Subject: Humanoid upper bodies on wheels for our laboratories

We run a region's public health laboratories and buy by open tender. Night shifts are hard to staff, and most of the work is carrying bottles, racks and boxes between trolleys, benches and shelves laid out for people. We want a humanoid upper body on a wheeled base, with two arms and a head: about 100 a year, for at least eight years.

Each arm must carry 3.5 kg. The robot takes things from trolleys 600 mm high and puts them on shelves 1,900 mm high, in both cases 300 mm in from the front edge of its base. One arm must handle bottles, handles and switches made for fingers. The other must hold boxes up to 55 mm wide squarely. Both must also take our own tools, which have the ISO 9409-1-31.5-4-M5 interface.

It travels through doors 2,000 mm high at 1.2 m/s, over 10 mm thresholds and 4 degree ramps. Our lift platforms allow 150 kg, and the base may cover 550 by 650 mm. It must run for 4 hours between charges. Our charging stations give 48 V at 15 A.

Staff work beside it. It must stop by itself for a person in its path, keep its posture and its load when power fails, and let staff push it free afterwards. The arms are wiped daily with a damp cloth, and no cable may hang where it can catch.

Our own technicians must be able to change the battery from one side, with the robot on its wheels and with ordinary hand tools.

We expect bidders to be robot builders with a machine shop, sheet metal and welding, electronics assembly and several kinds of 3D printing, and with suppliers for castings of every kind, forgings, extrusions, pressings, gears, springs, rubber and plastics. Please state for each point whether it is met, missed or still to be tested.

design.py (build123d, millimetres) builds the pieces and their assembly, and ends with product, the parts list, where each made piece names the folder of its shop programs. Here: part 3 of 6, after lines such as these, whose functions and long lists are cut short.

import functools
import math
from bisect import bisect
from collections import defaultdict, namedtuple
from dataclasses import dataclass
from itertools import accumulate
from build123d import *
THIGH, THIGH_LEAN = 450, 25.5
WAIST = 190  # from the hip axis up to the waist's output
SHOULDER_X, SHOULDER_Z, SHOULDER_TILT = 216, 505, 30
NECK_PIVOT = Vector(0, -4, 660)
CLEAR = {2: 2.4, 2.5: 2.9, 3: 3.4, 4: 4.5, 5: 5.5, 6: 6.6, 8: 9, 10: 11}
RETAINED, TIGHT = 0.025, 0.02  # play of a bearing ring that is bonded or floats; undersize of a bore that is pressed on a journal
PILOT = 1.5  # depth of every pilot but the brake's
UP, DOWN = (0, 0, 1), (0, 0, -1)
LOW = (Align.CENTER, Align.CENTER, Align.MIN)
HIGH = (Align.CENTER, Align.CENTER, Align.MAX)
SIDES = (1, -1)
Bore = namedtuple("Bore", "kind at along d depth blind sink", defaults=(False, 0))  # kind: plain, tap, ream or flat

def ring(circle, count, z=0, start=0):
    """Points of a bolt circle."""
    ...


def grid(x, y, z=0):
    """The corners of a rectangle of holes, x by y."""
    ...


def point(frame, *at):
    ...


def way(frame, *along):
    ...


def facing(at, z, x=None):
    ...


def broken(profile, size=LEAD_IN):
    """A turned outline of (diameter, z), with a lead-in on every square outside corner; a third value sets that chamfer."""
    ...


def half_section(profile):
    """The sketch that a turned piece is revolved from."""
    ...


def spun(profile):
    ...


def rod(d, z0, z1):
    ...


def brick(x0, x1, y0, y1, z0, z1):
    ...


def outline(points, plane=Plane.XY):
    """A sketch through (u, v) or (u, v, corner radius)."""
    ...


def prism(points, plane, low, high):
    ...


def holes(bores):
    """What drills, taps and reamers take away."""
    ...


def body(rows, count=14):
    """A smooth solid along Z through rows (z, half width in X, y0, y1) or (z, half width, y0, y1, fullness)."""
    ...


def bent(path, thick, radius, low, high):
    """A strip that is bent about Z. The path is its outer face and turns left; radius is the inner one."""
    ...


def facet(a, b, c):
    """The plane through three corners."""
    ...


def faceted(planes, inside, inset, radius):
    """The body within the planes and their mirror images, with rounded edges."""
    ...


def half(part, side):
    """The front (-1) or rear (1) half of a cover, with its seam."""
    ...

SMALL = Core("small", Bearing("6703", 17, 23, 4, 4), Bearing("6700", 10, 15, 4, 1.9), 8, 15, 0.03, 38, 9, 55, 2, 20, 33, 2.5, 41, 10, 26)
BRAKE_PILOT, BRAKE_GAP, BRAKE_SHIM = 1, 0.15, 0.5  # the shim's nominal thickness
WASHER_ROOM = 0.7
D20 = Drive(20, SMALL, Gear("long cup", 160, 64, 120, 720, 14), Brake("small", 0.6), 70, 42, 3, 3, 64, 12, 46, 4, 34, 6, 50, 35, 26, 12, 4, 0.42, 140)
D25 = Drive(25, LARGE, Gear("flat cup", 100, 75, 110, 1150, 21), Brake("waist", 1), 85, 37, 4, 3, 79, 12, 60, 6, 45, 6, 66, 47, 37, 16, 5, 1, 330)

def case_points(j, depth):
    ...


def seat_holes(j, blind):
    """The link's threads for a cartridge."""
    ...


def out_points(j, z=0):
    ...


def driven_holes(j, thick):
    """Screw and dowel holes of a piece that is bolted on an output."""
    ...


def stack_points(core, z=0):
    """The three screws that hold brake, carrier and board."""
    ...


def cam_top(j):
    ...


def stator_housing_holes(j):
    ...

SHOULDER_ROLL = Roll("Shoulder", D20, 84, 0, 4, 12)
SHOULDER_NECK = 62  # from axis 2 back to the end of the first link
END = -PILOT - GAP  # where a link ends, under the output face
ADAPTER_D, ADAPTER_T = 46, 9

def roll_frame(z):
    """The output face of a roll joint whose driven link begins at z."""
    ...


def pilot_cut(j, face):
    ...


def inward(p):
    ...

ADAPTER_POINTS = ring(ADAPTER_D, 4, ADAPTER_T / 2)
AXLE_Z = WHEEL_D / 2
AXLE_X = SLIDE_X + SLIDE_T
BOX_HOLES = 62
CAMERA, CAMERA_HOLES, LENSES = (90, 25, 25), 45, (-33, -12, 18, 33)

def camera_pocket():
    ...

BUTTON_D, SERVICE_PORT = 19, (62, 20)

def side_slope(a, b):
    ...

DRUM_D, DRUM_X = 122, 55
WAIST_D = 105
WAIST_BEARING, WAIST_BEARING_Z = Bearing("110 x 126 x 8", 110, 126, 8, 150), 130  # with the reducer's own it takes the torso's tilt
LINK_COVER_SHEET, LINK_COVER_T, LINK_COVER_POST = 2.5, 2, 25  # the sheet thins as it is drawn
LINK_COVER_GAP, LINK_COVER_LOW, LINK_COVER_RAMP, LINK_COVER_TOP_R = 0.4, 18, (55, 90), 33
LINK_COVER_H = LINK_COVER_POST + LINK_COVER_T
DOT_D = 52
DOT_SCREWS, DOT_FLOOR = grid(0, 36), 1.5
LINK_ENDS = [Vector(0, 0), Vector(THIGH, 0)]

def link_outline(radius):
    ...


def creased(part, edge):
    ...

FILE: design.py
@functools.cache
def link_cover_body(inset):
    slope = (DRUM_D / 2 - LINK_COVER_TOP_R) / LINK_COVER_H
    radius = lambda z: DRUM_D / 2 - slope * z - inset * math.hypot(1, slope)
    ramp = [(LINK_COVER_RAMP[0], LINK_COVER_H), (LINK_COVER_RAMP[1], LINK_COVER_LOW)]
    top = [(-80, LINK_COVER_H), *ramp, *[(THIGH - x, z) for x, z in ramp[::-1]], (THIGH + 80, LINK_COVER_H)]
    with BuildPart() as part:
        loft([Pos(0, 0, z) * link_outline(radius(z)) for z in (-4, LINK_COVER_H + 2)], ruled=True)
        extrude(outline([(-80, -10), *[(x, z - inset, 20 * (0 < x < THIGH)) for x, z in top], (THIGH + 80, -10)], Plane.XZ), 80, both=True, mode=Mode.INTERSECT)
        fillet([e for e in part.edges() if e.center().Z > 0 and creased(part.part, e)], 4.5 - inset)
    return part.part


LINK_COVER_HOLES = [Bore("plain", end + p + Vector(0, 0, LINK_COVER_H), DOWN, CLEAR[3], LINK_COVER_T + 1) for end in LINK_ENDS for p in DOT_SCREWS]


def make_link_cover():
    with BuildPart() as cover:
        add(link_cover_body(0))
        split(bisect_by=Plane.XY.offset(LINK_COVER_GAP))
        add(link_cover_body(LINK_COVER_T), mode=Mode.SUBTRACT)
        add(holes(LINK_COVER_HOLES), mode=Mode.SUBTRACT)
    return cover.part


def make_joint_dot():
    with BuildPart() as dot:
        revolve(half_section([(0, 0), (DOT_D, 0), (DOT_D, 2), (DOT_D - 3, 3.5), (DOT_D - 7, 3.5), (DOT_D - 9, 3), (30, 3), (28, 3.5), (0, 3.5)]))
        with Locations(*[p + Vector(0, 0, 3.5) for p in DOT_SCREWS]):
            CounterBoreHole(CLEAR[3] / 2, 3.2, 3.5 - DOT_FLOOR)
    return dot.part


# ---------------------------------------------------------------- torso; its origin is the hip axis under the waist
FRAME_Y, FRAME_T = 43, 5
WAIST_PLATE, NECK_PLATE, NECK_Z = (140, 14), (140, 14), 537  # width and thickness
SHOULDER_BLOCK = (84, 60)
SHELL_T, BOSS_D, WELL_D = 3, 8.5, 8.5
FRAME_OUTLINE = [(70, WAIST - 1, 4), (114, 235, 10), (114, 372, 20), (182, 436, 6), (139, 510, 6), (70, NECK_Z, 4)]
FRONT_SCREWS = {"abdomen": [(s * 24, z) for s in SIDES for z in (218, 357)], "chest": [(s * 56, z) for s in SIDES for z in (392, 478)]}  # x, z
REAR_SCREWS = {"abdomen": [(s * 46, z) for s in SIDES for z in (218, 357)], "chest": [(s * 34, z) for s in SIDES for z in (412, 478)]}
FANS, FAN, FAN_HOLES = [(s * 84, 280) for s in SIDES], (50, 10), 40
COMPUTER, COMPUTER_Z, COMPUTER_HOLES = (110, 66, 100), 294, (70, 76)
CONVERTER_Z, FUSES_AT = 432, Vector(95, 395)  # x and height; 48 V on the left and 12 V on the right
CHEST_STOP_Z, ARM_RELEASE_X = 465, 64  # on the back: the second stop button, and beside it each arm's brake release
STRIP, STRIP_Z = (10, 162), 233
RIB_X, RIB_Y = (33, 46), (-107, -95)
CHEST_FRONT, CHEST_BACK, CHEST_TOP, CHEST_LOW, ABDOMEN_LOW, ABDOMEN_TOP = -137, 112, 554, 344, 113, 374
CHEST_IN, ABDOMEN_IN, RIB_IN = (0, 0, 450), (0, 0, 240), (0, -95, 240)
DRAFT = 1  # of the moulded covers, from the seam
SHOULDER_FACE = [Vector(SHOULDER_X, 0, SHOULDER_Z) + Vector(-47, 0, z).rotate(Axis.Y, -SHOULDER_TILT) for z in (0, 1)]
CHEST_FLANKS = [((0, CHEST_TOP), (1, CHEST_TOP)), ((87, CHEST_TOP), (148, 533)), [(p.X, p.Z) for p in SHOULDER_FACE[::-1]], ((204, 438), (184, 397)), ((184, 397), (137, 364)), ((1, CHEST_LOW), (0, CHEST_LOW))]  # x, z in the seam
CHEST_FACETS = {-1: [Plane.XZ.offset(-CHEST_FRONT), facet((0, CHEST_FRONT, 482), (74, CHEST_FRONT, 482), (87, -36, CHEST_TOP)), facet((74, CHEST_FRONT, 482), (147, -56, 532), (203, -52, 440)),
                     facet((74, CHEST_FRONT, 482), (74, CHEST_FRONT, 396), (203, -56, 440)), facet((74, CHEST_FRONT, 396), (74, -101, CHEST_LOW), (184, -56, 397)), facet((0, CHEST_FRONT, 396), (74, CHEST_FRONT, 396), (74, -101, CHEST_LOW))],
                1: [Plane.XZ.offset(-CHEST_BACK), facet((0, CHEST_BACK, 500), (74, CHEST_BACK, 500), (87, 52, CHEST_TOP)), facet((90, CHEST_BACK, 500), (90, CHEST_BACK, 396), (203, 54, 440)),
                    facet((0, CHEST_BACK, 396), (74, CHEST_BACK, 396), (74, 97, CHEST_LOW))]}
GRILLE_FRONT = Plane((62, RIB_Y[1], 0), (73, 33, 0), (33, -73, 0))
GRILLE_SIDE = Plane((124, 0, 135), (0, 1, 0), (210, 0, -13))
ABDOMEN_FLANKS = [((0, ABDOMEN_TOP + 30), (1, ABDOMEN_TOP + 30)), ((137, 345), (124, 135)), ((124, 135), (62, ABDOMEN_LOW)), ((1, ABDOMEN_LOW), (0, ABDOMEN_LOW))]
ABDOMEN_FACETS = {-1: [Plane.XZ.offset(-RIB_Y[1]), GRILLE_FRONT], 1: [Plane.XZ.offset(-90), facet((74, 90, 0), (74, 90, 1), (135, 52, 0))]}
RIB_PLANES = [Plane.XZ.offset(-RIB_Y[0]), Plane.XZ.offset(80), facet((RIB_X[0], RIB_Y[0], 0), (RIB_X[0], RIB_Y[0], 1), (RIB_X[1], RIB_Y[1], 0)),
              side_slope((RIB_Y[0], ABDOMEN_LOW + 10), (RIB_Y[1], ABDOMEN_LOW + 8)), side_slope((RIB_Y[0], CHEST_LOW + 7), (RIB_Y[1], CHEST_LOW + 8))]
SIDE_WINDOW = [(-45, 40, 4), (0, 38), (36, 40, 4), (36, 193, 4), (0, 195), (-45, 193, 4)]
COVER_POSTS = {"chest": 70, "abdomen": 32}  # lengths
GRILLES = {"front": (GRILLE_FRONT, [(4, 150, 10), (64, 160, 5), (76, 343, 3), (4, 308, 22)]), "side": (GRILLE_SIDE, [(-57, 26, 6), (46, 26, 10), (48, 207, 6), (-57, 207, 4)])}
GRILLE_RIM, GRILLE_T, FINS, FIN_PITCH = 12, 4, 5, 13


def shoulder_frame(side):
    """Axis 1 along Z, with the origin where axis 2 crosses it."""
    return Location((side * SHOULDER_X, 0, SHOULDER_Z), (0, side * (90 - SHOULDER_TILT), 0))


def edge_threads(points, d=5):
    """Threads in both faces that the frame plates lie on."""
    return [Bore("tap", (x, s * FRAME_Y, z), (0, -s, 0), d, 10, True) for s in SIDES for x, z in points]


WAIST_PLATE_POINTS = [(x, WAIST_PLATE[1] / 2 - PILOT) for x in (-56, -20, 20, 56)]
SLEEVE_D, SLEEVE_BORE, SLEEVE_CIRCLE = 134, 112, 122
SLEEVE_POINTS = [p for start in (-38, -12, 12, 38) for p in ring(SLEEVE_CIRCLE, 2, -PILOT, start)]
SLEEVE_HOLES = [Bore("tap", p, DOWN, 5, 13, True) for p in SLEEVE_POINTS]
WAIST_PLATE_HOLES = [*driven_holes(D25, WAIST_PLATE[1] - PILOT), Bore("plain", (0, 0, 0), UP, 22, WAIST_PLATE[1]), *[Bore("plain", p, UP, CLEAR[5], WAIST_PLATE[1] + 0.5) for p in SLEEVE_POINTS], *edge_threads(WAIST_PLATE_POINTS, 6)]
SHOULDER_BLOCK_POINTS = [(x, z) for x in (-33, 33) for z in (-12, -40)]
SHOULDER_BLOCK_HOLES = [*seat_holes(D20, True), *edge_threads(SHOULDER_BLOCK_POINTS)]
NECK_PLATE_POINTS = [(x, -NECK_PLATE[1] / 2) for x in (-45, 45)]
NECK_COVER_POINTS, NECK_CABLE_Y, NECK_CABLE_D = grid(112, 0), 32, 16  # the camera's plug passes this hole's bush
SERVO_D, SERVO_L, SERVO_CIRCLE, HORN_D, HORN_T, HORN_CIRCLE = 46, 38, 36, 26, 3, 16
NECK_PLATE_HOLES = [*[Bore("plain", p + Vector(0, NECK_PIVOT.Y), DOWN, CLEAR[3], NECK_PLATE[1] + 0.5) for p in ring(SERVO_CIRCLE, 4, 0, 45) + NECK_COVER_POINTS],
                    *[Bore("plain", (0, NECK_PIVOT.Y + y, 0), DOWN, d, NECK_PLATE[1] + 0.5) for y, d in ((0, 12), (NECK_CABLE_Y, NECK_CABLE_D))], *edge_threads(NECK_PLATE_POINTS)]


def make_waist_plate():
    with BuildPart() as plate:
        with BuildSketch(Plane.XY.offset(-PILOT)):
            RectangleRounded(WAIST_PLATE[0], 2 * FRAME_Y, 4)
        extrude(amount=WAIST_PLATE[1])
        add([pilot_cut(D25, 0), *holes(WAIST_PLATE_HOLES)], mode=Mode.SUBTRACT)
    return plate.part


def waist_sleeve_profile():
    b, low = WAIST_BEARING, WAIST_BEARING_Z - WAIST
    seat = low + b.width + 0.5
    return broken([(b.d + RETAINED, low - 2), (SLEEVE_D, low - 2), (SLEEVE_D, -PILOT), (SLEEVE_BORE, -PILOT), (SLEEVE_BORE, seat + 8), (b.d - 4, seat + 3), (b.d - 4, seat), (b.d + RETAINED, seat)], 0.5)


def make_waist_sleeve():
    with BuildPart() as sleeve:  # it hangs under the waist plate, and centres itself on its bearing before its screws are tightened
        revolve(half_section(waist_sleeve_profile()))
        add(holes(SLEEVE_HOLES), mode=Mode.SUBTRACT)
    return sleeve.part

def shoulder_block_cut():
    end = END - SHOULDER_BLOCK[1] - 0.5
    return spun([(0, END), (D20.d + 1, END), (D20.d, END - 0.5), (D20.d, -D20.seat), (D20.neck, -D20.seat), (D20.neck, end), (0, end)])


def make_shoulder_block():
    with BuildPart() as block:
        with BuildSketch(Plane.XY.offset(END)):
            RectangleRounded(SHOULDER_BLOCK[0], 2 * FRAME_Y, 4)
        extrude(amount=-SHOULDER_BLOCK[1])
        add([shoulder_block_cut(), *holes(SHOULDER_BLOCK_HOLES)], mode=Mode.SUBTRACT)
    return block.part


def make_neck_plate():
    with BuildPart() as plate:
        with BuildSketch():
            RectangleRounded(NECK_PLATE[0], 2 * FRAME_Y, 4)
        extrude(amount=-NECK_PLATE[1])
        add(holes(NECK_PLATE_HOLES), mode=Mode.SUBTRACT)
    return plate.part


def frame_screws():
    """x, z and size of the screws through either frame plate."""
    shoulders = [point(shoulder_frame(s) * roll_frame(-SHOULDER_NECK), x, 0, z) for s in SIDES for x, z in SHOULDER_BLOCK_POINTS]
    return [*[(x, WAIST + z, 6) for x, z in WAIST_PLATE_POINTS], *[(p.X, p.Z, 5) for p in shoulders], *[(x, NECK_Z + z, 5) for x, z in NECK_PLATE_POINTS]]


def frame_plate_holes(side):
    """In the flat plate, whose Y is the height."""
    fronts, rears = [p for group in FRONT_SCREWS.values() for p in group], [p for group in REAR_SCREWS.values() for p in group]
    plain = [(x, z, CLEAR[d]) for x, z, d in frame_screws()] + [(x, z, CLEAR[4] if side < 0 else 12) for x, z in fronts]
    if side < 0:
        tapped = [(x + p.X, z + p.Y, 3) for x, z in FANS for p in grid(FAN_HOLES, FAN_HOLES)[::3]] + [(p.X, CONVERTER_Z, 4) for p in grid(BOX_HOLES, 0)]
        tapped += [(p.X, FUSES_AT.Y + p.Y, 4) for p in grid(2 * FUSES_AT.X, BOX_HOLES)]
    else:
        tapped = [(x, z, 4) for x, z in rears]
        plain += [(p.X, COMPUTER_Z + p.Y, CLEAR[4]) for p in grid(*COMPUTER_HOLES)]
    return [Bore(kind, (x, z, FRAME_T), DOWN, d, FRAME_T + 0.5) for kind, group in (("plain", plain), ("tap", tapped)) for x, z, d in group]


def make_frame_plate(side):
    with BuildPart() as plate:
        with BuildSketch():
            add(outline([*FRAME_OUTLINE, *[(-x, z, r) for x, z, r in FRAME_OUTLINE[::-1]]]))
            with Locations(*FANS):
                Circle(FAN[0] / 2 - 3, mode=Mode.SUBTRACT)
            with Locations((0, 497)):
                RectangleRounded(44, 40, 10, mode=Mode.SUBTRACT)
            with Locations((0, COMPUTER_Z - 8)):
                RectangleRounded(52, 92, 10, mode=Mode.SUBTRACT)
        extrude(amount=FRAME_T)
        add(holes(frame_plate_holes(side)), mode=Mode.SUBTRACT)
    return plate.part


COMPUTER_THREADS = [Bore("tap", (p.X, 0, p.Y), (0, -1, 0), 4, 8) for p in grid(*COMPUTER_HOLES)]


def make_computer():
    w, deep, h = COMPUTER
    with BuildPart() as computer:
        add(brick(-w / 2, w / 2, -deep, 0, -h / 2, h / 2))
        fillet(computer.edges().filter_by(Axis.Y), 6)
        with Locations(*[(0, -deep, z) for z in range(-40, 41, 8)]):
            Box(w, 36, 4, mode=Mode.SUBTRACT)  # cooling fins
        add(holes(COMPUTER_THREADS), mode=Mode.SUBTRACT)
    return computer.part


def make_fan():
    size, t = FAN
    with BuildPart() as fan:
        with BuildSketch():
            RectangleRounded(size, size, 4)
            Circle(size / 2 - 1.5, mode=Mode.SUBTRACT)
            Circle(12)
            with Locations(*grid(FAN_HOLES, FAN_HOLES)):
                Circle(CLEAR[3] / 2, mode=Mode.SUBTRACT)
        extrude(amount=t)
        Box(size - 2, 3, 1.5, align=LOW)
        with PolarLocations(16.5, 7):
            with Locations(Location((0, 0, 5.8), (38, 0, 0))):
                Box(11, 11, 0.9)
    return fan.part


def shell_body(flanks, facets, inside, side, inset):
    """A torso cover's solid, a little past the seam."""
    return faceted([Plane.XZ.offset(side * 20), *facets[side], *[flank(a, b, side) for a, b in flanks]], Vector(inside) + Vector(0, side * 20, 0), inset, 0 if inset else 5)


def flank(a, b, side):
    """The plane through two points of the seam, taken clockwise from the front, with draft toward that side."""
    out = Vector(a[1] - b[1], 0, b[0] - a[0]).normalized()
    return Plane((a[0], 0, a[1]), z_dir=out + Vector(0, side * math.tan(math.radians(DRAFT)), 0))


Moulding = namedtuple("Moulding", "outside room")  # what the cavity leaves free, and what the core fills of that


def with_bosses(outside, inside, openings, part, side):
    """Front bosses take the posts that stand on the frame; rear ones are wells for a screw."""
    widen, seat = 200 * math.tan(math.radians(DRAFT)), FRAME_Y + FRAME_T + COVER_POSTS[part] * (side < 0)
    frames = [facing((x, side * seat, z), (0, side, 0)) for x, z in (FRONT_SCREWS if side < 0 else REAR_SCREWS)[part]]
    if side < 0:
        boss = spun([(3.4, 0), (BOSS_D, 0), (BOSS_D + widen, 100), (3.4 - 0.55 * widen, 100)])
    else:
        boss = spun([(CLEAR[4], 0), (WELL_D + 5, 0), (WELL_D + 5 + widen, 100), (0, 100), (0, SHELL_T + 1), (CLEAR[4], SHELL_T + 1)])
        outside = outside.cut(*[f * spun([(0, SHELL_T), (WELL_D, SHELL_T), (WELL_D + widen, 100 + SHELL_T), (0, 100 + SHELL_T)]) for f in frames])
    return Moulding(half(outside, side), inside.cut(*[f * boss for f in frames]).fuse(*openings))


def grille_windows():
    """Behind the left grilles."""
    with BuildPart() as front:
        loft([Pos(0, y, 0) * GRILLE_FRONT.location * outline(grille_field("front", rim)) for y, rim in ((-1, GRILLE_RIM), (6, GRILLE_RIM - 0.6))], ruled=True)
    return [front.part, prism(SIDE_WINDOW, GRILLE_SIDE, -7, 2)]


def grille_field(kind, rim=GRILLE_RIM):
    """The pierced field inside a grille's rim."""
    corners = [Vector(*p[:2]) for p in GRILLES[kind][1]]
    lefts = [(b - a).normalized().rotate(Axis.Z, 90) for a, b in zip(corners, corners[1:] + corners[:1])]
    inner = [p + (lefts[k - 1] + lefts[k]) / (1 + lefts[k - 1].dot(lefts[k])) * rim for k, p in enumerate(corners)]
    return [(p.X, p.Y, 4) for p in inner]


@functools.cache
def abdomen_moulding(side):
    outside, inside = (shell_body(ABDOMEN_FLANKS, ABDOMEN_FACETS, ABDOMEN_IN, side, inset) for inset in (0, SHELL_T))
    outside = outside.split(-flank((0, ABDOMEN_TOP), (1, ABDOMEN_TOP), side))
    windows = grille_windows()[side > 0:]
    openings = [rod(WAIST_D + 3, 0, WAIST - 20), *windows, *[w.mirror(Plane.YZ) for w in windows]]
    if side < 0:
        outside += faceted(RIB_PLANES, RIB_IN, 0, 2)
        outside -= Pos(0, RIB_Y[0] + 1, STRIP_Z) * Rot(90, 0, 0) * make_light_strip(0.3)
        inside += faceted(RIB_PLANES, RIB_IN, SHELL_T, 0)
        openings += holes([Bore("plain", (0, RIB_Y[0], STRIP_Z - 70), (0, 1, 0), 5, 8)])
    return with_bosses(outside, inside, openings, "abdomen", side)


def make_abdomen(side):
    moulding = abdomen_moulding(side)
    with BuildPart() as cover:
        add(moulding.outside)
        add(moulding.room, mode=Mode.SUBTRACT)
    return cover.part


def make_light_strip(grow=0):
    with BuildPart() as strip:
        with BuildSketch():
            SlotOverall(STRIP[1] + grow, STRIP[0] + grow, rotation=90)
        extrude(amount=2.5 + grow)
    return strip.part


def grille_openings(kind):
    """Upright slits between the side's fins; a honeycomb in front."""
    field = outline(grille_field(kind))
    face, box = field.face(), field.bounding_box()
    with BuildSketch() as sketch:
        if kind == "side":
            with Locations(box.center()):
                with GridLocations(FIN_PITCH, 0, FINS + 1, 1):
                    SlotOverall(box.size.Y - 4, FIN_PITCH / 2, rotation=90)
        else:
            cells = [Vector(box.min.X + 6 + 13 * i + 6.5 * (k % 2), box.min.Y + 6 + 9 * k) for i in range(8) for k in range(22)]
            with Locations(*[p for p in cells if all(face.is_inside(p + q) for q in grid(10.5, 7))]):
                Polygon((5.2, 0), (3, 3), (-3, 3), (-5.2, 0), (-3, -3), (3, -3))
    return sketch.sketch


def make_grille(kind, side=1):
    field = outline(grille_field(kind))
    with BuildPart() as grille:
        extrude(outline(GRILLES[kind][1]), GRILLE_T)
        chamfer(grille.edges().group_by(Axis.Z)[-1], 2)
        if kind == "front":
            extrude(Pos(0, 0, 2) * field, GRILLE_T, mode=Mode.SUBTRACT)
        extrude(grille_openings(kind), GRILLE_T, mode=Mode.SUBTRACT)
        if kind == "side":  # its rim follows the draft of both covers
            drop = 80 * math.tan(math.radians(DRAFT))
            rim = extrude(outline(GRILLES[kind][1]) - field, -drop, mode=Mode.PRIVATE)
            add(rim & prism([(-80, -drop), (0, 0), (80, -drop), (80, 1), (-80, 1)], Plane.XZ, -300, 0))
        if side < 0:
            mirror(about=Plane.YZ, mode=Mode.REPLACE)
    return grille.part


NECK_ROWS = ((NECK_Z + 1, 94, -45, 45), (552, 93, -45, 44), (566, 81, -45, 41), (585, 66, -44, 38), (605, 54, -43.5, 36.5), (622, 46, -43, 36), (640, 41, -43, 36), (672, 40, -43, 36))


CHEST_STOP_AT = facing((0, CHEST_BACK, CHEST_STOP_Z), (0, 1, 0), (1, 0, 0))
ARM_RELEASES = {s: Pos(s * ARM_RELEASE_X, 0, 0) * CHEST_STOP_AT for s in SIDES}


@functools.cache
def chest_moulding(side):
    outside, inside = (shell_body(CHEST_FLANKS, CHEST_FACETS, CHEST_IN, side, inset) for inset in (0, SHELL_T))
    with BuildPart() as neck:
        with BuildSketch(Plane.XY.offset(NECK_Z - 10)):
            Ellipse(NECK_ROWS[0][1] + 0.6, NECK_ROWS[0][3] + 0.6)
        extrude(amount=40)
    waist = shell_body(ABDOMEN_FLANKS, ABDOMEN_FACETS, ABDOMEN_IN, side, -0.5)
    if side < 0:
        waist += faceted(RIB_PLANES, RIB_IN, -0.7, 0)
    openings = [neck.part, waist.split(-Plane.XY.offset(ABDOMEN_TOP + 1)), *[shoulder_frame(s) * rod(SHOULDER_ROLL.d + 4, -30, -SHOULDER_NECK) for s in SIDES]]
    if side > 0:
        openings += [f * spun([(0, 1), (d + 0.3, 1), (d + 0.6, -SHELL_T - 1), (0, -SHELL_T - 1)]) for f, d in ((CHEST_STOP_AT, 22), *[(f, BUTTON_D) for f in ARM_RELEASES.values()])]
    return with_bosses(outside, inside, openings, "chest", side)


def make_chest(side):
    moulding = chest_moulding(side)
    with BuildPart() as cover:
        add(moulding.outside)
        add(moulding.room, mode=Mode.SUBTRACT)
    return cover.part


def make_neck_cover():
    room = tuple((z + 2 * ((k == len(NECK_ROWS) - 1) - (k == 0)), x - 3.3, y0 + 2.5, y1 - 2.5) for k, (z, x, y0, y1) in enumerate(NECK_ROWS))
    with BuildPart() as cover:
        add(body(NECK_ROWS))
        add(body(room), mode=Mode.SUBTRACT)
        for p in NECK_COVER_POINTS:
            s = math.copysign(1, p.X)
            add(prism([(p.X - s * 5, NECK_Z), (p.X + s * 35.5, NECK_Z), (p.X + s * 35, NECK_Z + 12), (p.X - s * 5, NECK_Z + 12)], Plane.XZ, -NECK_PIVOT.Y - 5, -NECK_PIVOT.Y + 5))
        add(holes([Bore("flat", (p.X, NECK_PIVOT.Y, NECK_Z), UP, 2.3, 11) for p in NECK_COVER_POINTS]), mode=Mode.SUBTRACT)
    return cover.part


# ---------------------------------------------------------------- neck and head; their origin is the tilt axis
SERVO_THREADS = [Bore("tap", p, UP, 3, 7) for p in ring(SERVO_CIRCLE, 4, 0, 45)]
HORN_THREADS = [Bore("tap", p, DOWN, 3, 6) for p in ring(HORN_CIRCLE, 4, SERVO_L + HORN_T, 45)]
YOKE_T, YOKE_W, YOKE_FOOT = 6, 34, NECK_Z + SERVO_L + HORN_T - NECK_PIVOT.Z
YOKE_PATH = ((-SERVO_L / 2 - YOKE_T, 20), (-SERVO_L / 2 - YOKE_T, YOKE_FOOT), (22, YOKE_FOOT))  # x and height
YOKE_HOLES = [*[Bore("plain", (YOKE_PATH[0][0], p.X, p.Y), (1, 0, 0), CLEAR[3], YOKE_T + 0.5) for p in ring(SERVO_CIRCLE, 4, 0, 45)], Bore("plain", (YOKE_PATH[0][0], 0, 0), (1, 0, 0), 10, YOKE_T + 0.5),
              *[Bore("plain", (p.X, YOKE_FOOT, p.Y), (0, 1, 0), CLEAR[3], YOKE_T + 0.5) for p in ring(HORN_CIRCLE, 4, 0, 45)]]
HEAD_BRACKET_T, HEAD_BRACKET_R, HEAD_BRACKET_X, HEAD_BRACKET_Y = 6, 9, SERVO_L / 2 + HORN_T, 26
HEAD_BRACKET_PATH = ((HEAD_BRACKET_X + HEAD_BRACKET_T, -13), (HEAD_BRACKET_X + HEAD_BRACKET_T, HEAD_BRACKET_Y), (-20, HEAD_BRACKET_Y))
HELMET_SCREWS = [(s * 10, z) for s in SIDES for z in (55, 85)]
HEAD_BRACKET_HOLES = [*[Bore("plain", (HEAD_BRACKET_X + HEAD_BRACKET_T, p.X, p.Y), (-1, 0, 0), CLEAR[3], HEAD_BRACKET_T + 0.5) for p in ring(HORN_CIRCLE, 4, 0, 45)],
                      *[Bore("plain", (x, HEAD_BRACKET_Y, z), (0, -1, 0), CLEAR[3], HEAD_BRACKET_T + 0.5) for x, z in HELMET_SCREWS]]
SKULL_ROWS = ((-44, 9, -68, -47), (-39, 24, -77, -24), (-29, 39, -87, 3), (-16, 52, -96, 20), (1, 62, -104, 38), (17, 69, -109, 51), (34, 74.5, -113, 61), (70, 79, -116, 68),
              (100, 78, -114, 66), (116, 75, -111, 59), (133, 67, -103, 47), (146, 55, -91, 33), (159, 33, -67, 9), (164, 15, -46, -12), (165, 5, -35, -23))
SKULL_ROOM = ((-40, 8, -66, -48), (-36, 22, -75, -26), (-27, 36.5, -85, 0), (-14.5, 49.5, -93.5, 17.5), (2, 59.5, -101.5, 35.5), (18, 66.5, -106.5, 48.5), (34, 72, -110.5, 58.5), (70, 76.5, -113.5, 65.5),
              (100, 75.5, -111.5, 63.5), (115, 72.5, -108.5, 56.5), (131.5, 65, -101, 45), (144, 53.5, -89.5, 31.5), (156.5, 32, -66, 8), (161.5, 14, -45, -13))
FACE_OUTLINE = [(-140, -27), (-74, -27, 20), (-56, -12, 30), (-27, 42, 6), (-36, 60), (-36, 100), (-39, 112, 4), (-76, 131, 40), (-140, 136)]  # y, z
VISOR_ROWS = ((41, 79, -120, 86, 2.5), (47, 83, -127, 93, 2.5), (60, 84, -129, 95, 2.5), (86, 84, -127, 93, 2.5), (98, 80.5, -119, 85, 2.4))
EAR, EAR_D, EAR_X, EAR_T, EAR_LIGHT_D = Vector(0, -14, 78), 58, 79.6, 4.8, 28
VISOR_OUTLINE = [(-140, 35), (-88, 35), (-58, 66, 6), (EAR.Y, 66), (EAR.Y, 90), (-70, 90, 6), (-90, 102), (-140, 102)]
EAR_WIRE, EAR_SCREW, EAR_FLOOR = Pos(0, -9, 0), 18.6, 2.4  # the screw lies behind the light
NECK_TILT = 30  # each way
HEAD_CAMERA_AT = Vector(0, -113, 58)
BEZEL = (3, 1.5)  # round the visor's window: width and height
SILL, SILL_AT = (50, 24, 7), Vector(0, -109, 38)  # the rounded lip under the lenses: half width, half depth and height


def make_neck_servo():
    with BuildPart() as case:
        revolve(half_section(broken([(0, 0), (SERVO_D, 0, 1), (SERVO_D, SERVO_L, 1), (HORN_D + 0.2, SERVO_L), (HORN_D + 0.2, SERVO_L - 6), (0, SERVO_L - 6)])))
        add(holes(SERVO_THREADS), mode=Mode.SUBTRACT)
    return case.part


def make_neck_servo_output():
    with BuildPart() as horn:
        add(rod(HORN_D, SERVO_L - 5.9, SERVO_L + HORN_T))
        add(holes(HORN_THREADS), mode=Mode.SUBTRACT)
    return horn.part


def make_yoke():
    with BuildPart() as yoke:  # its Y is the height
        add(bent(YOKE_PATH, YOKE_T, 7, -YOKE_W / 2, YOKE_W / 2))
        add(holes(YOKE_HOLES), mode=Mode.SUBTRACT)
    return yoke.part


def make_head_bracket():
    with BuildPart() as bracket:
        add(bent(HEAD_BRACKET_PATH, HEAD_BRACKET_T, HEAD_BRACKET_R, -13, 95))
        add(prism([(10.5, -20), (30, -20), (30, 42), (10.5, 42)], Plane.YZ, -40, 40), mode=Mode.SUBTRACT)
        add(holes(HEAD_BRACKET_HOLES), mode=Mode.SUBTRACT)
    return bracket.part


@functools.cache
def skull():
    return body(SKULL_ROWS, 24) - body(SKULL_ROOM, 24)


def ear_frame(side):
    return facing(EAR + Vector(side * EAR_X, 0, 0), (side, 0, 0), (0, side, 0))


def ear_screw_frame(side):
    return ear_frame(side) * Pos(side * EAR_SCREW, 0, 0)


def make_helmet():
    with BuildPart() as helmet:
        add(skull())
        add(prism(FACE_OUTLINE, Plane.YZ, -100, 100), mode=Mode.SUBTRACT)
        with BuildSketch(Plane.XY.offset(44)):  # the neck's opening
            with Locations((0, -2)):
                Ellipse(47, 61)
        extrude(amount=-100, mode=Mode.SUBTRACT)
        neck = body(tuple((z, x + 2, y0 - 2, y1 + 2) for z, x, y0, y1 in NECK_ROWS))
        add(Rot(-NECK_TILT, 0, 0) * Pos(-NECK_PIVOT) * neck, mode=Mode.SUBTRACT)  # room under the chin when it nods
        for x, z in HELMET_SCREWS:
            add(facing((x, HEAD_BRACKET_Y, z), (0, 1, 0)) * rod(8, 0, 64.6 - HEAD_BRACKET_Y))
        with Locations(*[ear_frame(s) for s in SIDES]):
            Cylinder(18, 11, align=HIGH)
        with Locations(*[ear_screw_frame(s) for s in SIDES]):
            Cylinder(5, 11, align=HIGH)
        wire_z = EAR.Z + EAR_WIRE.position.Y
        add(brick(-EAR_X, EAR_X, -45, EAR.Y + 1.5, wire_z - 1.5, wire_z + 1.5), mode=Mode.SUBTRACT)  # the lights' leads slide in with the face
        add(holes([*[Bore("flat", (x, HEAD_BRACKET_Y, z), (0, 1, 0), 2.3, 10) for x, z in HELMET_SCREWS], *[Bore("flat", ear_screw_frame(s).position, (-s, 0, 0), 2.3, 12) for s in SIDES]]), mode=Mode.SUBTRACT)
    return helmet.part


def make_face_cover():
    with BuildPart() as face:
        add(skull())
        add(Pos(0, -0.4, 0) * prism([(y, z + 0.3 * (1 if z < 0 else -1), *r) for y, z, *r in FACE_OUTLINE], Plane.YZ, -100, 100), mode=Mode.INTERSECT)
        with BuildSketch(Plane.XZ.offset(-HEAD_CAMERA_AT.Y - CAMERA[1] - 3)):  # the camera's housing
            with Locations((0, HEAD_CAMERA_AT.Z)):
                SlotOverall(CAMERA[0] + 6, CAMERA[2] + 6)
        housing = extrude(amount=40, mode=Mode.PRIVATE)
        add(housing & Pos(0, 1.2, 0) * body(SKULL_ROWS, 24))
        with Locations(HEAD_CAMERA_AT):
            add(camera_pocket(), mode=Mode.SUBTRACT)
    return face.part


def make_visor():
    with BuildPart() as visor:
        add(body(VISOR_ROWS, 12))
        add(prism(VISOR_OUTLINE, Plane.YZ, -100, 100), mode=Mode.INTERSECT)
        with BuildSketch(Plane.XZ.offset(-HEAD_CAMERA_AT.Y - 10)):
            with Locations((0, HEAD_CAMERA_AT.Z)):
                SlotOverall(CAMERA[0] + 1 + 2 * BEZEL[0], CAMERA[2] + 1 + 2 * BEZEL[0])
        add(extrude(amount=40, mode=Mode.PRIVATE) & Pos(0, -BEZEL[1], 0) * body(VISOR_ROWS, 12))
        with BuildPart(mode=Mode.PRIVATE) as sill:
            with BuildSketch(Plane(SILL_AT)):
                Ellipse(*SILL[:2])
            extrude(amount=SILL[2])
            fillet(sill.edges().filter_by(GeomType.ELLIPSE), 3)
        add(sill.part)
        add([Pos(0, -0.1, 0) * body(SKULL_ROWS, 24), brick(-EAR_X, EAR_X, -44, 20, 0, 150)], mode=Mode.SUBTRACT)
        with BuildSketch(Plane.XZ.offset(-HEAD_CAMERA_AT.Y - 25)):
            with Locations((0, HEAD_CAMERA_AT.Z)):
                SlotOverall(CAMERA[0] + 1, CAMERA[2] + 1)
        extrude(amount=50, mode=Mode.SUBTRACT)
        with Locations(*[ear_frame(s) for s in SIDES]):
            add(spun([(0, 0), (EAR_D, 0), (EAR_D, 2), (EAR_D - 12, EAR_T + 1), (0, EAR_T + 1)]))
            with Locations(*[Pos(0, s * 19, 0) for s in SIDES]):
                Box(22, 7, 20, mode=Mode.SUBTRACT)
            add([rod(EAR_LIGHT_D + 0.3, EAR_T - 1, EAR_T + 2), EAR_WIRE * rod(3, -1, EAR_T)], mode=Mode.SUBTRACT)
        with Locations(*[ear_screw_frame(s) for s in SIDES]):
            add([rod(CLEAR[3], -1, EAR_T), rod(6.2, EAR_FLOOR, EAR_T + 2)], mode=Mode.SUBTRACT)
    return visor.part


def make_ear_light():
    with BuildPart() as light:
        Cylinder(EAR_LIGHT_D / 2, 3, align=LOW)
        chamfer(light.edges().sort_by(Axis.Z)[-1], 1)
    return light.part


# ---------------------------------------------------------------- hand and gripper; z = 0 is the tool flange's face
CUFF_D, CUFF_H = 58, 13
ACTUATOR_L, STROKE, ROD_OUT = 44, 10, 5  # from the case to the pin, drawn in
Actuator = namedtuple("Actuator", "name d rod pin pin_length rated peak speed")
FINGER_ACTUATOR, GRIP_ACTUATOR = Actuator("Linear actuator", 12, 4, 2, 12, 70, 100, 15), Actuator("Gripper actuator", 24, 5, 3, 10, 800, 1100, 4)
HAND_CONTROLLER_D, HAND_CONTROLLER_Z = 28, (ADAPTER_T, 20)  # it is shut in by the tool adapter
PIN_PLAY = 0.1  # pins are bonded in their holes, which the fitter clears with a hand reamer after printing
KNUCKLE_Z, FINGERS, FINGER_W, TONGUE = 100, (-30, -10, 10, 30), 17, 13  # the palm faces +y; the thumb is at -x
PROXIMAL, DISTAL, LEVER = 42, 42, 7.5
HEEL_W, HEEL_Y, HEEL_Z = 19.2, (-13.5, -9.5), 2  # a straight finger stands with its heel on the palm; its actuator is homed there, with stroke to spare
ANCHOR, COUPLER_END = Vector(0, 4.6, -3.6), Vector(0, -4.4, -3.4)  # the coupler's pins, from the knuckle and from the middle joint
PALM_ROWS = ((CUFF_H - 2, 28, -27, 27, 2), (24, 34, -22, 20, 2.6), (42, 41, -18, 14, 4), (70, 42.5, -17.5, 12, 5), (KNUCKLE_Z - 4, 42, -16.5, 10, 5), (KNUCKLE_Z + 8, 41, -9, 7, 5))
PALM_PIN = 80
THUMB_AT, THUMB_REACH, THUMB_OFFSET, THUMB_SWING, THUMB_SPREAD = Vector(-31, 21, 44), 23, 6, 15, 30  # swung in, the thumb meets the tips of index and middle finger
PAD_T, FINGER_PAD, PALM_PAD = 1.5, (9, 18), (46, 34)  # rubber: the hand holds its rated load in a wrap grip, and 1 kg in a pinch
PADS = {"proximal": facing((0, 7.5, 22), (0, 1, 0), (1, 0, 0)), "distal": facing((0, 7.5, 29), (0, 1, 0), (1, 0, 0)), "thumb": facing((7, 5, 56), (1, 0, 0), (0, 1, 0)), "palm": facing((7, 12, 68), (0, 14, 1), (1, 0, 0))}
PALM_HATCH, PALM_HATCH_Y, PALM_HATCH_SCREWS = (27, 24, 45), -14, [(s * 17, 29) for s in SIDES]  # half width and heights of a cover over the wires
MICRO_D, MICRO_L, MICRO_SHAFT = 14, 22, 6
THUMB_WIRE = Bore("plain", THUMB_AT + Vector(2, -2, 2 - MICRO_L), Vector(4, -3, 0).normalized(), 4, 30)
THUMB_LOOP = Bore("plain", Vector(-2, 6, 22), Vector(-1, 4, 2).normalized(), 4, 30)
GRIP_PIVOT, GRIP_OUTER, GRIP_LINK, GRIP_OPEN, GRIP_T, GRIP_STROKE = Vector(10, 0, 76), Vector(20, 0, 64), 48, 45, 10, 8.4
JAW_FACE, JAW_L = -9.7, 36
ACROSS = Plane.YZ.location  # its Z is the hand's x


def cuff_holes():
    return [Bore("plain", Vector(p.X, p.Y) * (CUFF_D / ADAPTER_D) + Vector(0, 0, p.Z), inward(p), CLEAR[3], 7, sink=7.4) for p in ADAPTER_POINTS]


def cuff_cuts(deep):
    return [spun([(0, -1), (ADAPTER_D + 1.5, -1), (ADAPTER_D + 0.3, 1), (ADAPTER_D + 0.3, ADAPTER_T), (30, ADAPTER_T), (22, deep), (0, deep)]), *holes(cuff_holes())]


def cross_hole(at, d, width):
    return Pos(at) * ACROSS * rod(d, -width / 2, width / 2)


def make_actuator(size):
    with BuildPart() as case:  # z = 0 is the rod's pin, drawn in
        add(rod(size.d, -ROD_OUT - ACTUATOR_L, -ROD_OUT))
        chamfer(case.edges().filter_by(GeomType.CIRCLE), 0.5)
        add([rod(size.rod + 0.1, -ROD_OUT - 20, 0), cross_hole((0, 0, 3 - ROD_OUT - ACTUATOR_L), 2 + PIN_PLAY, size.d + 2)], mode=Mode.SUBTRACT)
    return case.part


def make_actuator_rod(size):
    with BuildPart() as push:
        add([rod(size.rod, -ROD_OUT - 19.9, -ROD_OUT), brick(-1.4, 1.4, -1.4, 1.4, -ROD_OUT, 0), cross_hole((0, 0, 0), size.pin + 1.6, 2.8), cross_hole((0, 0, 0), size.pin, size.pin_length)])
    return push.part


def make_hand_controller():
    with BuildPart() as case:
        add(rod(HAND_CONTROLLER_D, *HAND_CONTROLLER_Z))
        chamfer(case.edges().filter_by(GeomType.CIRCLE), 0.3)
    return case.part


def pin_holes(pins, width, along=(1, 0, 0)):
    """Through holes for (middle, diameter)."""
    return [Bore("plain", Vector(at) - Vector(along) * (width / 2), along, d, width + 0.5) for at, d in pins]


def finger_pin_z():
    return KNUCKLE_Z - STROKE / 2


PALM_HOLES = pin_holes([((0, 0, KNUCKLE_Z), 3 + PIN_PLAY), (ANCHOR + Vector(0, 0, KNUCKLE_Z), 2 + PIN_PLAY), ((0, -LEVER, finger_pin_z() + 3 - ROD_OUT - ACTUATOR_L), 2 + PIN_PLAY)], 86)
PROXIMAL_HOLES = pin_holes([((0, 0, 0), 3.2), ((0, 0, PROXIMAL), 2 + PIN_PLAY)], FINGER_W)
DISTAL_HOLES = pin_holes([((0, 0, 0), 2.2), (COUPLER_END, 2 + PIN_PLAY)], 8.8)


def land(bone, size):
    """What fills up the place of a pad, and what levels it."""
    return PADS[bone] * brick(-size[0] / 2, size[0] / 2, -size[1] / 2, size[1] / 2, -3, 0), PADS[bone] * brick(-size[0] / 2 - 0.5, size[0] / 2 + 0.5, -size[1] / 2 - 0.5, size[1] / 2 + 0.5, 0, 6)


def make_pad(size):
    with BuildPart() as pad:
        with BuildSketch():
            RectangleRounded(*size, 2)
        extrude(amount=PAD_T)
    return pad.part


def palm_hatch(play):
    x, low, high = PALM_HATCH
    return brick(-x - play, x + play, -30, PALM_HATCH_Y, low - play, high + play)


def make_palm_cover():
    with BuildPart() as cover:
        add(body(PALM_ROWS, 12))
        add(palm_hatch(0), mode=Mode.INTERSECT)
        for x, z in PALM_HATCH_SCREWS:
            with Locations(facing((x, PALM_HATCH_Y, z), (0, -1, 0))):
                add([rod(CLEAR[3], -1, 10), rod(6.2, 2.4, 10)], mode=Mode.SUBTRACT)
    return cover.part


def make_palm():
    back, (under, over) = finger_pin_z() - ROD_OUT - ACTUATOR_L, land("palm", PALM_PAD)
    with BuildPart() as palm:
        add([body(PALM_ROWS, 12), under])
        add([over, palm_hatch(0.2)], mode=Mode.SUBTRACT)
        add(rod(CUFF_D, 0.5, CUFF_H))
        add(Pos(THUMB_AT) * spun([(0, -30), (12, -29), (20, -23), (20, 0), (0, 0)]))
        add(brick(THUMB_AT.X - 5, THUMB_AT.X + 9, 5, THUMB_AT.Y, THUMB_AT.Z - 20, THUMB_AT.Z - 1))
        add([*cuff_cuts(32), rod(HAND_CONTROLLER_D + 0.3, ADAPTER_T, HAND_CONTROLLER_Z[1])], mode=Mode.SUBTRACT)
        add(brick(-32, 32, -LEVER - 4, -LEVER + 4, back - 12, back - 3), mode=Mode.SUBTRACT)  # wire channel
        add([brick(-8, 8, PALM_HATCH_Y, -LEVER + 4, 26, back - 5), brick(2 - PALM_HATCH[0], PALM_HATCH[0] - 2, PALM_HATCH_Y, -LEVER, back - 12, back - 3)], mode=Mode.SUBTRACT)
        add(holes([Bore("flat", (x, PALM_HATCH_Y, z), (0, 1, 0), 2.3, 8) for x, z in PALM_HATCH_SCREWS]), mode=Mode.SUBTRACT)
        for x in FINGERS:
            add(Pos(x, -LEVER, 0) * rod(FINGER_ACTUATOR.d + 0.3, back, KNUCKLE_Z + 20), mode=Mode.SUBTRACT)
            add(Pos(x, -LEVER, 0) * rod(5, back - 5, back + 1), mode=Mode.SUBTRACT)
            add(brick(x - TONGUE / 2 - 0.3, x + TONGUE / 2 + 0.3, -30, 30, KNUCKLE_Z - 9, KNUCKLE_Z + 20), mode=Mode.SUBTRACT)
            add(prism([(7.2, KNUCKLE_Z - 3), (30, KNUCKLE_Z - 3), (30, KNUCKLE_Z + 20), (2, KNUCKLE_Z + 20), (2, KNUCKLE_Z + 7.5), (7.2, KNUCKLE_Z + 3)], Plane.YZ, x - 10.5, x + 10.5), mode=Mode.SUBTRACT)
        ledge = [(-30, HEEL_Z), (HEEL_Y[1] + 1, HEEL_Z), (HEEL_Y[1] + 1 + 2 * LEVER, HEEL_Z + STROKE), (-30, HEEL_Z + STROKE)]  # its ramp clears the fingers' way in
        add(prism([(y, KNUCKLE_Z + z) for y, z in ledge], Plane.YZ, -50, 50), mode=Mode.SUBTRACT)
        add(holes(PALM_HOLES), mode=Mode.SUBTRACT)
        add([Pos(THUMB_AT) * rod(MICRO_D + 0.2, -MICRO_L, 1), *holes([THUMB_WIRE, THUMB_LOOP])], mode=Mode.SUBTRACT)
    return palm.part


def make_proximal():
    u = Vector(-LEVER, -STROKE / 2).normalized()
    v = u.rotate(Axis.Z, 90)
    fork = [tuple(u * along + v * across)[:2] for along, across in ((0, 3.7), (6, 5.2), (10.4, 3.4), (10.4, -3))]
    with BuildPart() as bone:  # its origin is the knuckle
        add(prism([(-FINGER_W / 2, -8.5, 5), (FINGER_W / 2, -8.5, 5), (FINGER_W / 2, 7.5, 4), (-FINGER_W / 2, 7.5, 4)], Plane.XY, 10.5, PROXIMAL + 6))
        add(prism([(-9, 0), (9, 0), (9, PROXIMAL - 9), (5, PROXIMAL - 1), (5, PROXIMAL + 5, 4), (-9, PROXIMAL + 5, 7)], Plane.YZ, -10, 10), mode=Mode.INTERSECT)
        add(cross_hole((0, 0, 0), 7.6, TONGUE))
        add(prism([(2.2, 2), (5, 12), (-7, 12), (-3.4, 0)], Plane.YZ, -TONGUE / 2, TONGUE / 2))
        add(prism([*fork, (HEEL_Y[0] + 1, HEEL_Z), (-5, 11)], Plane.YZ, -TONGUE / 2, TONGUE / 2))  # the prong that grips runs on into the heel
        add(prism([(HEEL_Y[0], HEEL_Z), (HEEL_Y[1], HEEL_Z), (-3, 10.5), (-3, 17, 2), (-7, 21, 2), (HEEL_Y[0], 8, 8)], Plane.YZ, -HEEL_W / 2, HEEL_W / 2))
        with BuildSketch(Plane.YZ):  # the actuator's pin runs in this slot
            SlotArc(Edge.make_line(u * (LEVER - 0.2), u * 20), FINGER_ACTUATOR.pin + 0.15)
        extrude(amount=TONGUE, both=True, mode=Mode.SUBTRACT)
        add(brick(-4.7, 4.7, -12, 12, PROXIMAL - 9, PROXIMAL + 10), mode=Mode.SUBTRACT)
        add(brick(-2.3, 2.3, -15, 15, -15, 4), mode=Mode.SUBTRACT)
        add(prism([(12, 0), (12, PROXIMAL), (-7, PROXIMAL), (-6, 28), (0, 4), (0, 0)], Plane.YZ, -1.1, 1.1), mode=Mode.SUBTRACT)
        add(holes(PROXIMAL_HOLES), mode=Mode.SUBTRACT)
    return bone.part


def make_distal():
    rows = ((7, 8.2, -8, 7, 3), (18, 8.2, -7, 7.5, 3), (31, 7.4, -3.5, 8.5, 2.6), (DISTAL - 3, 5.4, 0.5, 8.5, 2.2), (DISTAL, 2.2, 3.5, 7, 2))
    under, over = land("distal", FINGER_PAD)
    with BuildPart() as bone:  # its origin is the middle joint
        add([body(rows, 10), under])
        add(over, mode=Mode.SUBTRACT)
        add([cross_hole((0, 0, 0), 9, 8.8), cross_hole(COUPLER_END, 5, 8.8), prism([(3.5, 0), (4.5, 9), (-7, 9), (-6.6, -3.4)], Plane.YZ, -4.4, 4.4)])
        add(prism([(-9, -9), (6, -9), (6, -2), (-2.2, -2), (-2.2, 1), (-9, 1)], Plane.YZ, -1.1, 1.1), mode=Mode.SUBTRACT)
        add(holes(DISTAL_HOLES), mode=Mode.SUBTRACT)
    return bone.part


COUPLER = (COUPLER_END + Vector(0, 0, PROXIMAL) - ANCHOR).length
COUPLER_T = 1.5


def make_coupler():
    with BuildPart() as link:
        with BuildSketch():
            with Locations((COUPLER / 2, 0)):
                SlotCenterToCenter(COUPLER, 2.6)
            with Locations((0, 0), (COUPLER, 0)):
                Circle(2.2)
                Circle(1.1, mode=Mode.SUBTRACT)
        extrude(amount=COUPLER_T)
    return link.part


def make_micro_servo():
    with BuildPart() as case:
        Cylinder(MICRO_D / 2, MICRO_L, align=HIGH)
        chamfer(case.edges().filter_by(GeomType.CIRCLE), 0.5)
        Cylinder(MICRO_SHAFT / 2 + 0.05, 6, align=HIGH, mode=Mode.SUBTRACT)
    return case.part


def flatted_shaft(high):
    with BuildPart() as shaft:
        add(rod(MICRO_SHAFT, -5.9, high))
        add(brick(MICRO_SHAFT / 2 - 0.5, 5, -5, 5, 0.5, 20), mode=Mode.SUBTRACT)
    return shaft.part


def make_micro_servo_shaft():
    return flatted_shaft(8)


THUMB_FLEX_FRAME = Pos(-THUMB_REACH, THUMB_OFFSET - 9, 12) * Rot(-90, 0, 0)  # in the thumb base
THUMB_SHAFT = Pos(0, -9, 0) * Rot(-90, 0, 0)  # in the thumb


def make_thumb_base():
    with BuildPart() as base:
        add(rod(13, 0.7, 12))
        add(prism([(0, 5), (-13, -4), (-THUMB_REACH, -4), (-THUMB_REACH, -16), (-12, -16), (3, -4)], Plane.XY, 4, 12))
        add(THUMB_FLEX_FRAME * rod(MICRO_D + 5, -MICRO_L - 2, 0))
        add([flatted_shaft(8.5), THUMB_FLEX_FRAME * rod(MICRO_D + 0.2, -MICRO_L, 1), THUMB_FLEX_FRAME * rod(4, -MICRO_L - 3, 0)], mode=Mode.SUBTRACT)
    return base.part


def make_thumb():
    rows = ((4, 8, -8.3, 2, 3), (14, 9.5, -8.3, 6, 3), (34, 10, -8, 9, 2.8), (52, 9.5, -5, 11, 2.6), (66, 7, 1, 13, 2.2), (71, 3, 6, 11, 2))
    under, over = land("thumb", FINGER_PAD)
    with BuildPart() as thumb:  # it turns about Y
        add([body(rows, 12), under, THUMB_SHAFT * rod(18, 0.7, 11.5)])
        add([over, THUMB_SHAFT * flatted_shaft(8.5)], mode=Mode.SUBTRACT)
    return thumb.part


def grip_pin_z():
    return GRIP_PIVOT.Z + STROKE / 2


GRIP_BACK = grip_pin_z() - STROKE - ROD_OUT - ACTUATOR_L
GRIPPER_BODY_HOLES = pin_holes([*[((s * p.X, 0, p.Z), 3 + PIN_PLAY) for s in SIDES for p in (GRIP_PIVOT, GRIP_OUTER)], ((0, 0, GRIP_BACK + 3), 2 + PIN_PLAY)], 32, (0, 1, 0))
JAW_HOLES = pin_holes([((0, 0, 0), 3 + PIN_PLAY), (GRIP_OUTER - GRIP_PIVOT, 3 + PIN_PLAY)], 18, (0, 1, 0))

def make_gripper_body():
    side = [(21, CUFF_H - 1), (21, 48, 10), (28, 58, 4), (28, 70, 4), (17, GRIP_PIVOT.Z + 8, 4)]
    with BuildPart() as case:
        add(prism([*side, *[(-x, *rest) for x, *rest in side[::-1]]], Plane.XZ, -16, 16))
        fillet([e for e in case.edges() if abs(e.center().Y) > 15.9 and e.center().Z > CUFF_H], 2.5)
        add(rod(CUFF_D, 0.5, CUFF_H))
        add(cuff_cuts(GRIP_BACK - 3), mode=Mode.SUBTRACT)
        add([rod(GRIP_ACTUATOR.d + 0.3, 0, GRIP_BACK + ACTUATOR_L), rod(12, 0, 100)], mode=Mode.SUBTRACT)  # gripping draws the actuator against this shoulder
        add(prism([(-40, 55), (-14, 55), (-10, 66), (10, 66), (14, 55), (40, 55), (40, 100), (-40, 100)], Plane.XZ, -GRIP_T / 2 - 0.3, GRIP_T / 2 + 0.3), mode=Mode.SUBTRACT)
        add(holes(GRIPPER_BODY_HOLES), mode=Mode.SUBTRACT)
    return case.part


GRIP_LEVER = Vector(-GRIP_PIVOT.X, STROKE / 2).rotate(Axis.Z, GRIP_OPEN)  # the rod's pin, in a link that runs along Y
GRIP_W, GRIP_LEVER_L, GRIP_LEVER_T = 8, 12.5, 3.3
GRIP_SLOT = [GRIP_LEVER.normalized() * reach for reach in (17.7, 9.7)]  # from outside to its end
GRIP_LINK_HOLES = [Bore("plain", (0, y, GRIP_T), DOWN, 3.1, GRIP_T + 0.5) for y in (0, GRIP_LINK)]


def grip_bar():
    with BuildSketch() as sketch:
        with Locations((0, GRIP_LINK / 2)):
            SlotCenterToCenter(GRIP_LINK, GRIP_W, rotation=90)
    return sketch.sketch


def grip_lever():
    """The driving link's lower layer, before its slot is cut."""
    with BuildSketch() as sketch:
        add(grip_bar())
        Rectangle(GRIP_LEVER_L, GRIP_W, rotation=math.degrees(math.atan2(GRIP_LEVER.Y, GRIP_LEVER.X)), align=(Align.MIN, Align.CENTER))
        fillet(sketch.vertices().sort_by_distance((-GRIP_W / 2, 3, 0))[0], 4.5)
    return sketch.sketch


def make_grip_link(driven):
    with BuildPart() as link:
        extrude(grip_bar(), GRIP_T)
        if driven:
            extrude(grip_lever(), GRIP_LEVER_T)
            with BuildSketch():
                SlotArc(Edge.make_line(*GRIP_SLOT), GRIP_ACTUATOR.pin + 0.1)
            extrude(amount=GRIP_T, mode=Mode.SUBTRACT)
        add(holes(GRIP_LINK_HOLES), mode=Mode.SUBTRACT)
    return link.part


def make_jaw():
    outer = GRIP_OUTER - GRIP_PIVOT
    with BuildPart() as jaw:  # its origin is the inner link's pin
        add(prism([(JAW_FACE, JAW_L, 1), (JAW_FACE, 3, 1), (-5, -4, 3), (outer.X - 2, outer.Z - 6, 4), (outer.X + 6, outer.Z - 2, 4), (outer.X + 4, 6, 6), (-1, 16, 8), (-3, JAW_L, 2)], Plane.XZ, -9, 9))
        add(prism([(-12, -25), (22, -25), (22, outer.Z + 5), (outer.X, outer.Z + 10), (4, 5), (-12, 5)], Plane.XZ, -GRIP_T / 2 - 0.3, GRIP_T / 2 + 0.3), mode=Mode.SUBTRACT)
        add(holes(JAW_HOLES), mode=Mode.SUBTRACT)
    return jaw.part


def make_jaw_pad():
    return make_pad((16, 26))


# ---------------------------------------------------------------- places, bodies, joints and the order of assembly
# Screws in metal go in with thread locker; those of the joints are class 12.9, countersunk ones class 10.9
places, bodies = defaultdict(list), {"base": []}
joins, joints, couples, loops, drives, stops, springs, tools, order, cables, wheels = ([] for _ in range(11))
STANDARD = {"Cap screw": "ISO4762", "Countersunk screw": "ISO10642", "Button screw": "ISO7380", "Tapping screw": "TAPPING", "Pin": "ISO2338", "Clinch nut": "CLINCH", "O-ring": "ORING"}
FLIP = Rot(180, 0, 0)


def put(piece, place, on):
    places[piece].append(place)
    name = f"{piece}-{len(places[piece])}"
    bodies.setdefault(on, []).append(name)
    return name


def step(steps, names, come=None, travel=0):
    steps.append({"put": names if isinstance(names, list) else [names], **({"from": tuple(Vector(come)), "travel": travel} if come else {})})


def fit(steps, piece, place, on, come=None, travel=0, join=None):
    """One copy in a step of its own. It comes from that way in its own frame; join: (the other copy, how)."""
    name = put(piece, place, on)
    step(steps, name, come and way(place, come), travel)
    if join:
        joins.append([name, *join])
    return name


def group(steps, name, inner, come, travel):
    steps.append({"group": name, "steps": inner})
    step(steps, "@" + name, come, travel)


def fasten(steps, kind, d, length, frames, on, more=4):
    """Screws or pins whose heads look along the frames' Z; those of one direction go in together."""
    piece, batches = f"{kind} {'' if kind in ('Tapping screw', 'Pin') else 'M'}{d}x{length}", defaultdict(list)
    for frame in frames:
        batches[tuple(round(v, 6) for v in way(frame, UP))].append(put(piece, frame, on))
    for come, names in batches.items():
        step(steps, names, come, length + more)
    return [name for names in batches.values() for name in names]


def heads(frame, points, out=UP):
    return [frame * facing(p, out) for p in points]


def sunk(frame, bores):
    """The heads' places in countersunk holes."""
    return [frame * facing(Vector(b.at) + Vector(b.along) * (b.sink - 2.24 * d) / 2, -Vector(b.along)) for b in bores for d in CLEAR if b.sink and CLEAR[d] == b.d]


def joint(name, on, moves, frame, limits=None, kind="hinge", axis=UP, **more):
    joints.append({"name": name, "type": kind, "on": on, "moves": moves, "at": tuple(frame.position), "axis": tuple(way(frame, axis)), **({"range": list(limits)} if limits else {}), **more})


def bearing(steps, b, frame, inner_on, outer_on, come, travel):
    rings = [put(f"Bearing {b.name} inner ring", frame, inner_on), put(f"Bearing {b.name} outer ring", frame, outer_on)]
    step(steps, rings, way(frame, come), travel)
    return rings


def cartridge(steps, j, name, case, out, fixed, moving, speed):
    """Builds a joint cartridge, puts it into its link and screws it down. The front bearing holds the shaft both ways; the rear one floats on its wave washer."""
    core, rotor, size, own, spindle = j.core, f"{name} rotor", j.size, [], []
    at = lambda depth: case * Pos(0, 0, -depth)
    housing = fit(own, f"Stator housing {size}", case, fixed)
    stator = fit(own, f"Stator {size}", case, fixed, UP, j.wall - j.length, (housing, "glue"))
    fit(own, f"Wave washer {core.name}", at(j.wall + core.bearing.width + WASHER_ROOM), fixed, UP, j.brake - j.length)
    shaft = fit(spindle, f"Rotor shaft {size}", case, rotor)
    magnets = fit(spindle, f"Rotor {size}", case, rotor, UP, j.wall - cam_top(j), (shaft, "glue"))
    front = bearing(spindle, core.bearing, at(j.length + 1 + core.bearing.width), rotor, fixed, UP, j.length)
    rear = bearing(spindle, core.bearing, at(j.wall + core.bearing.width), rotor, fixed, DOWN, j.back - j.wall)
    tail = bearing(spindle, core.tail, at(j.rings + 1.5), moving, rotor, DOWN, 8)
    group(own, f"{name} spindle", spindle, way(case, UP), j.back - j.length)
    fit(own, f"Bearing plate {size}", case, fixed, UP, j.length, (front[1], "glue"))
    cam = fit(own, f"Wave generator {size}", case, rotor, UP, j.length, (shaft, "press"))  # the press bears on its hub and on the shaft's tail, both still bare
    fit(own, f"Brake shim {core.name}", at(j.wall + core.bearing.width + BRAKE_SHIM), rotor, DOWN, j.back - j.wall)
    brake = [put(f"Brake {j.holder.name}", at(j.brake), fixed), put(f"Brake disc {j.holder.name}", at(j.brake), rotor)]
    step(own, brake, way(case, DOWN), j.back - j.brake)
    reducer = [put(f"{piece} {size}", place, on) for piece, place, on in (("Circular spline", case, fixed), ("Output bearing outer ring", case, fixed), ("Lip seal", case, fixed),
                                                                           ("Output bearing inner ring", out, moving), ("Flexspline", out, moving))]
    step(own, reducer, way(case, UP), j.length)
    fasten(own, "Countersunk screw", 2, core.keeper, sunk(case, stator_housing_holes(j)), fixed, j.back - j.seat)
    tube = fit(own, f"Cable tube {size}", out, moving, UP, j.back + 4, (reducer[3], "glue"))
    fit(own, f"Motor encoder ring {core.name}", at(j.rings), rotor, DOWN, 12, (shaft, "glue"))
    fit(own, f"Output encoder ring {core.name}", at(j.rings), moving, DOWN, 8, (tube, "glue"))
    fit(own, f"Board carrier {core.name}", at(j.rings), fixed, DOWN, 8)
    fit(own, f"Board film {core.name}", at(j.board), fixed, DOWN, 8)
    board = fit(own, f"Driver board {core.name}", at(j.board) * Rot(0, 180, 0), fixed, UP, 8)
    if core is SMALL:
        fit(own, "Board grommet", at(j.board) * Rot(0, 180, 0), fixed, UP, 6, (board, "snap"))
    fasten(own, "Cap screw", core.screw, core.screw_length, heads(case, stack_points(core, -j.back), DOWN), fixed)
    group(steps, f"{name} cartridge", own, way(case, UP), j.back + 6)
    fasten(steps, "Cap screw", j.bolt, j.bolt_length, heads(case, case_points(j, j.front)), fixed, 8)
    joins.extend([[front[0], shaft, "press"], [rear[0], shaft, "press"], [tail[1], shaft, "glue"], [brake[1], shaft, "press"]])
    joint(rotor, fixed, rotor, case)
    couples.append({"follows": rotor, "drive": name, "ratio": -j.gear.ratio, "between": [cam, reducer[4]], "unit": True})
    drives.append({"joint": name, "by": [stator, magnets], "rated": j.rated, "peak": j.peak, "speed": speed, "brake": True})


def out_screws(steps, j, out, seat, length, on):
    fasten(steps, "Cap screw", j.out_bolt, length, heads(out, out_points(j, seat)), on, 12)


def axle_frame(side):
    return facing((side * AXLE_X, 0, AXLE_Z), (side, 0, 0), (0, 1, 0))
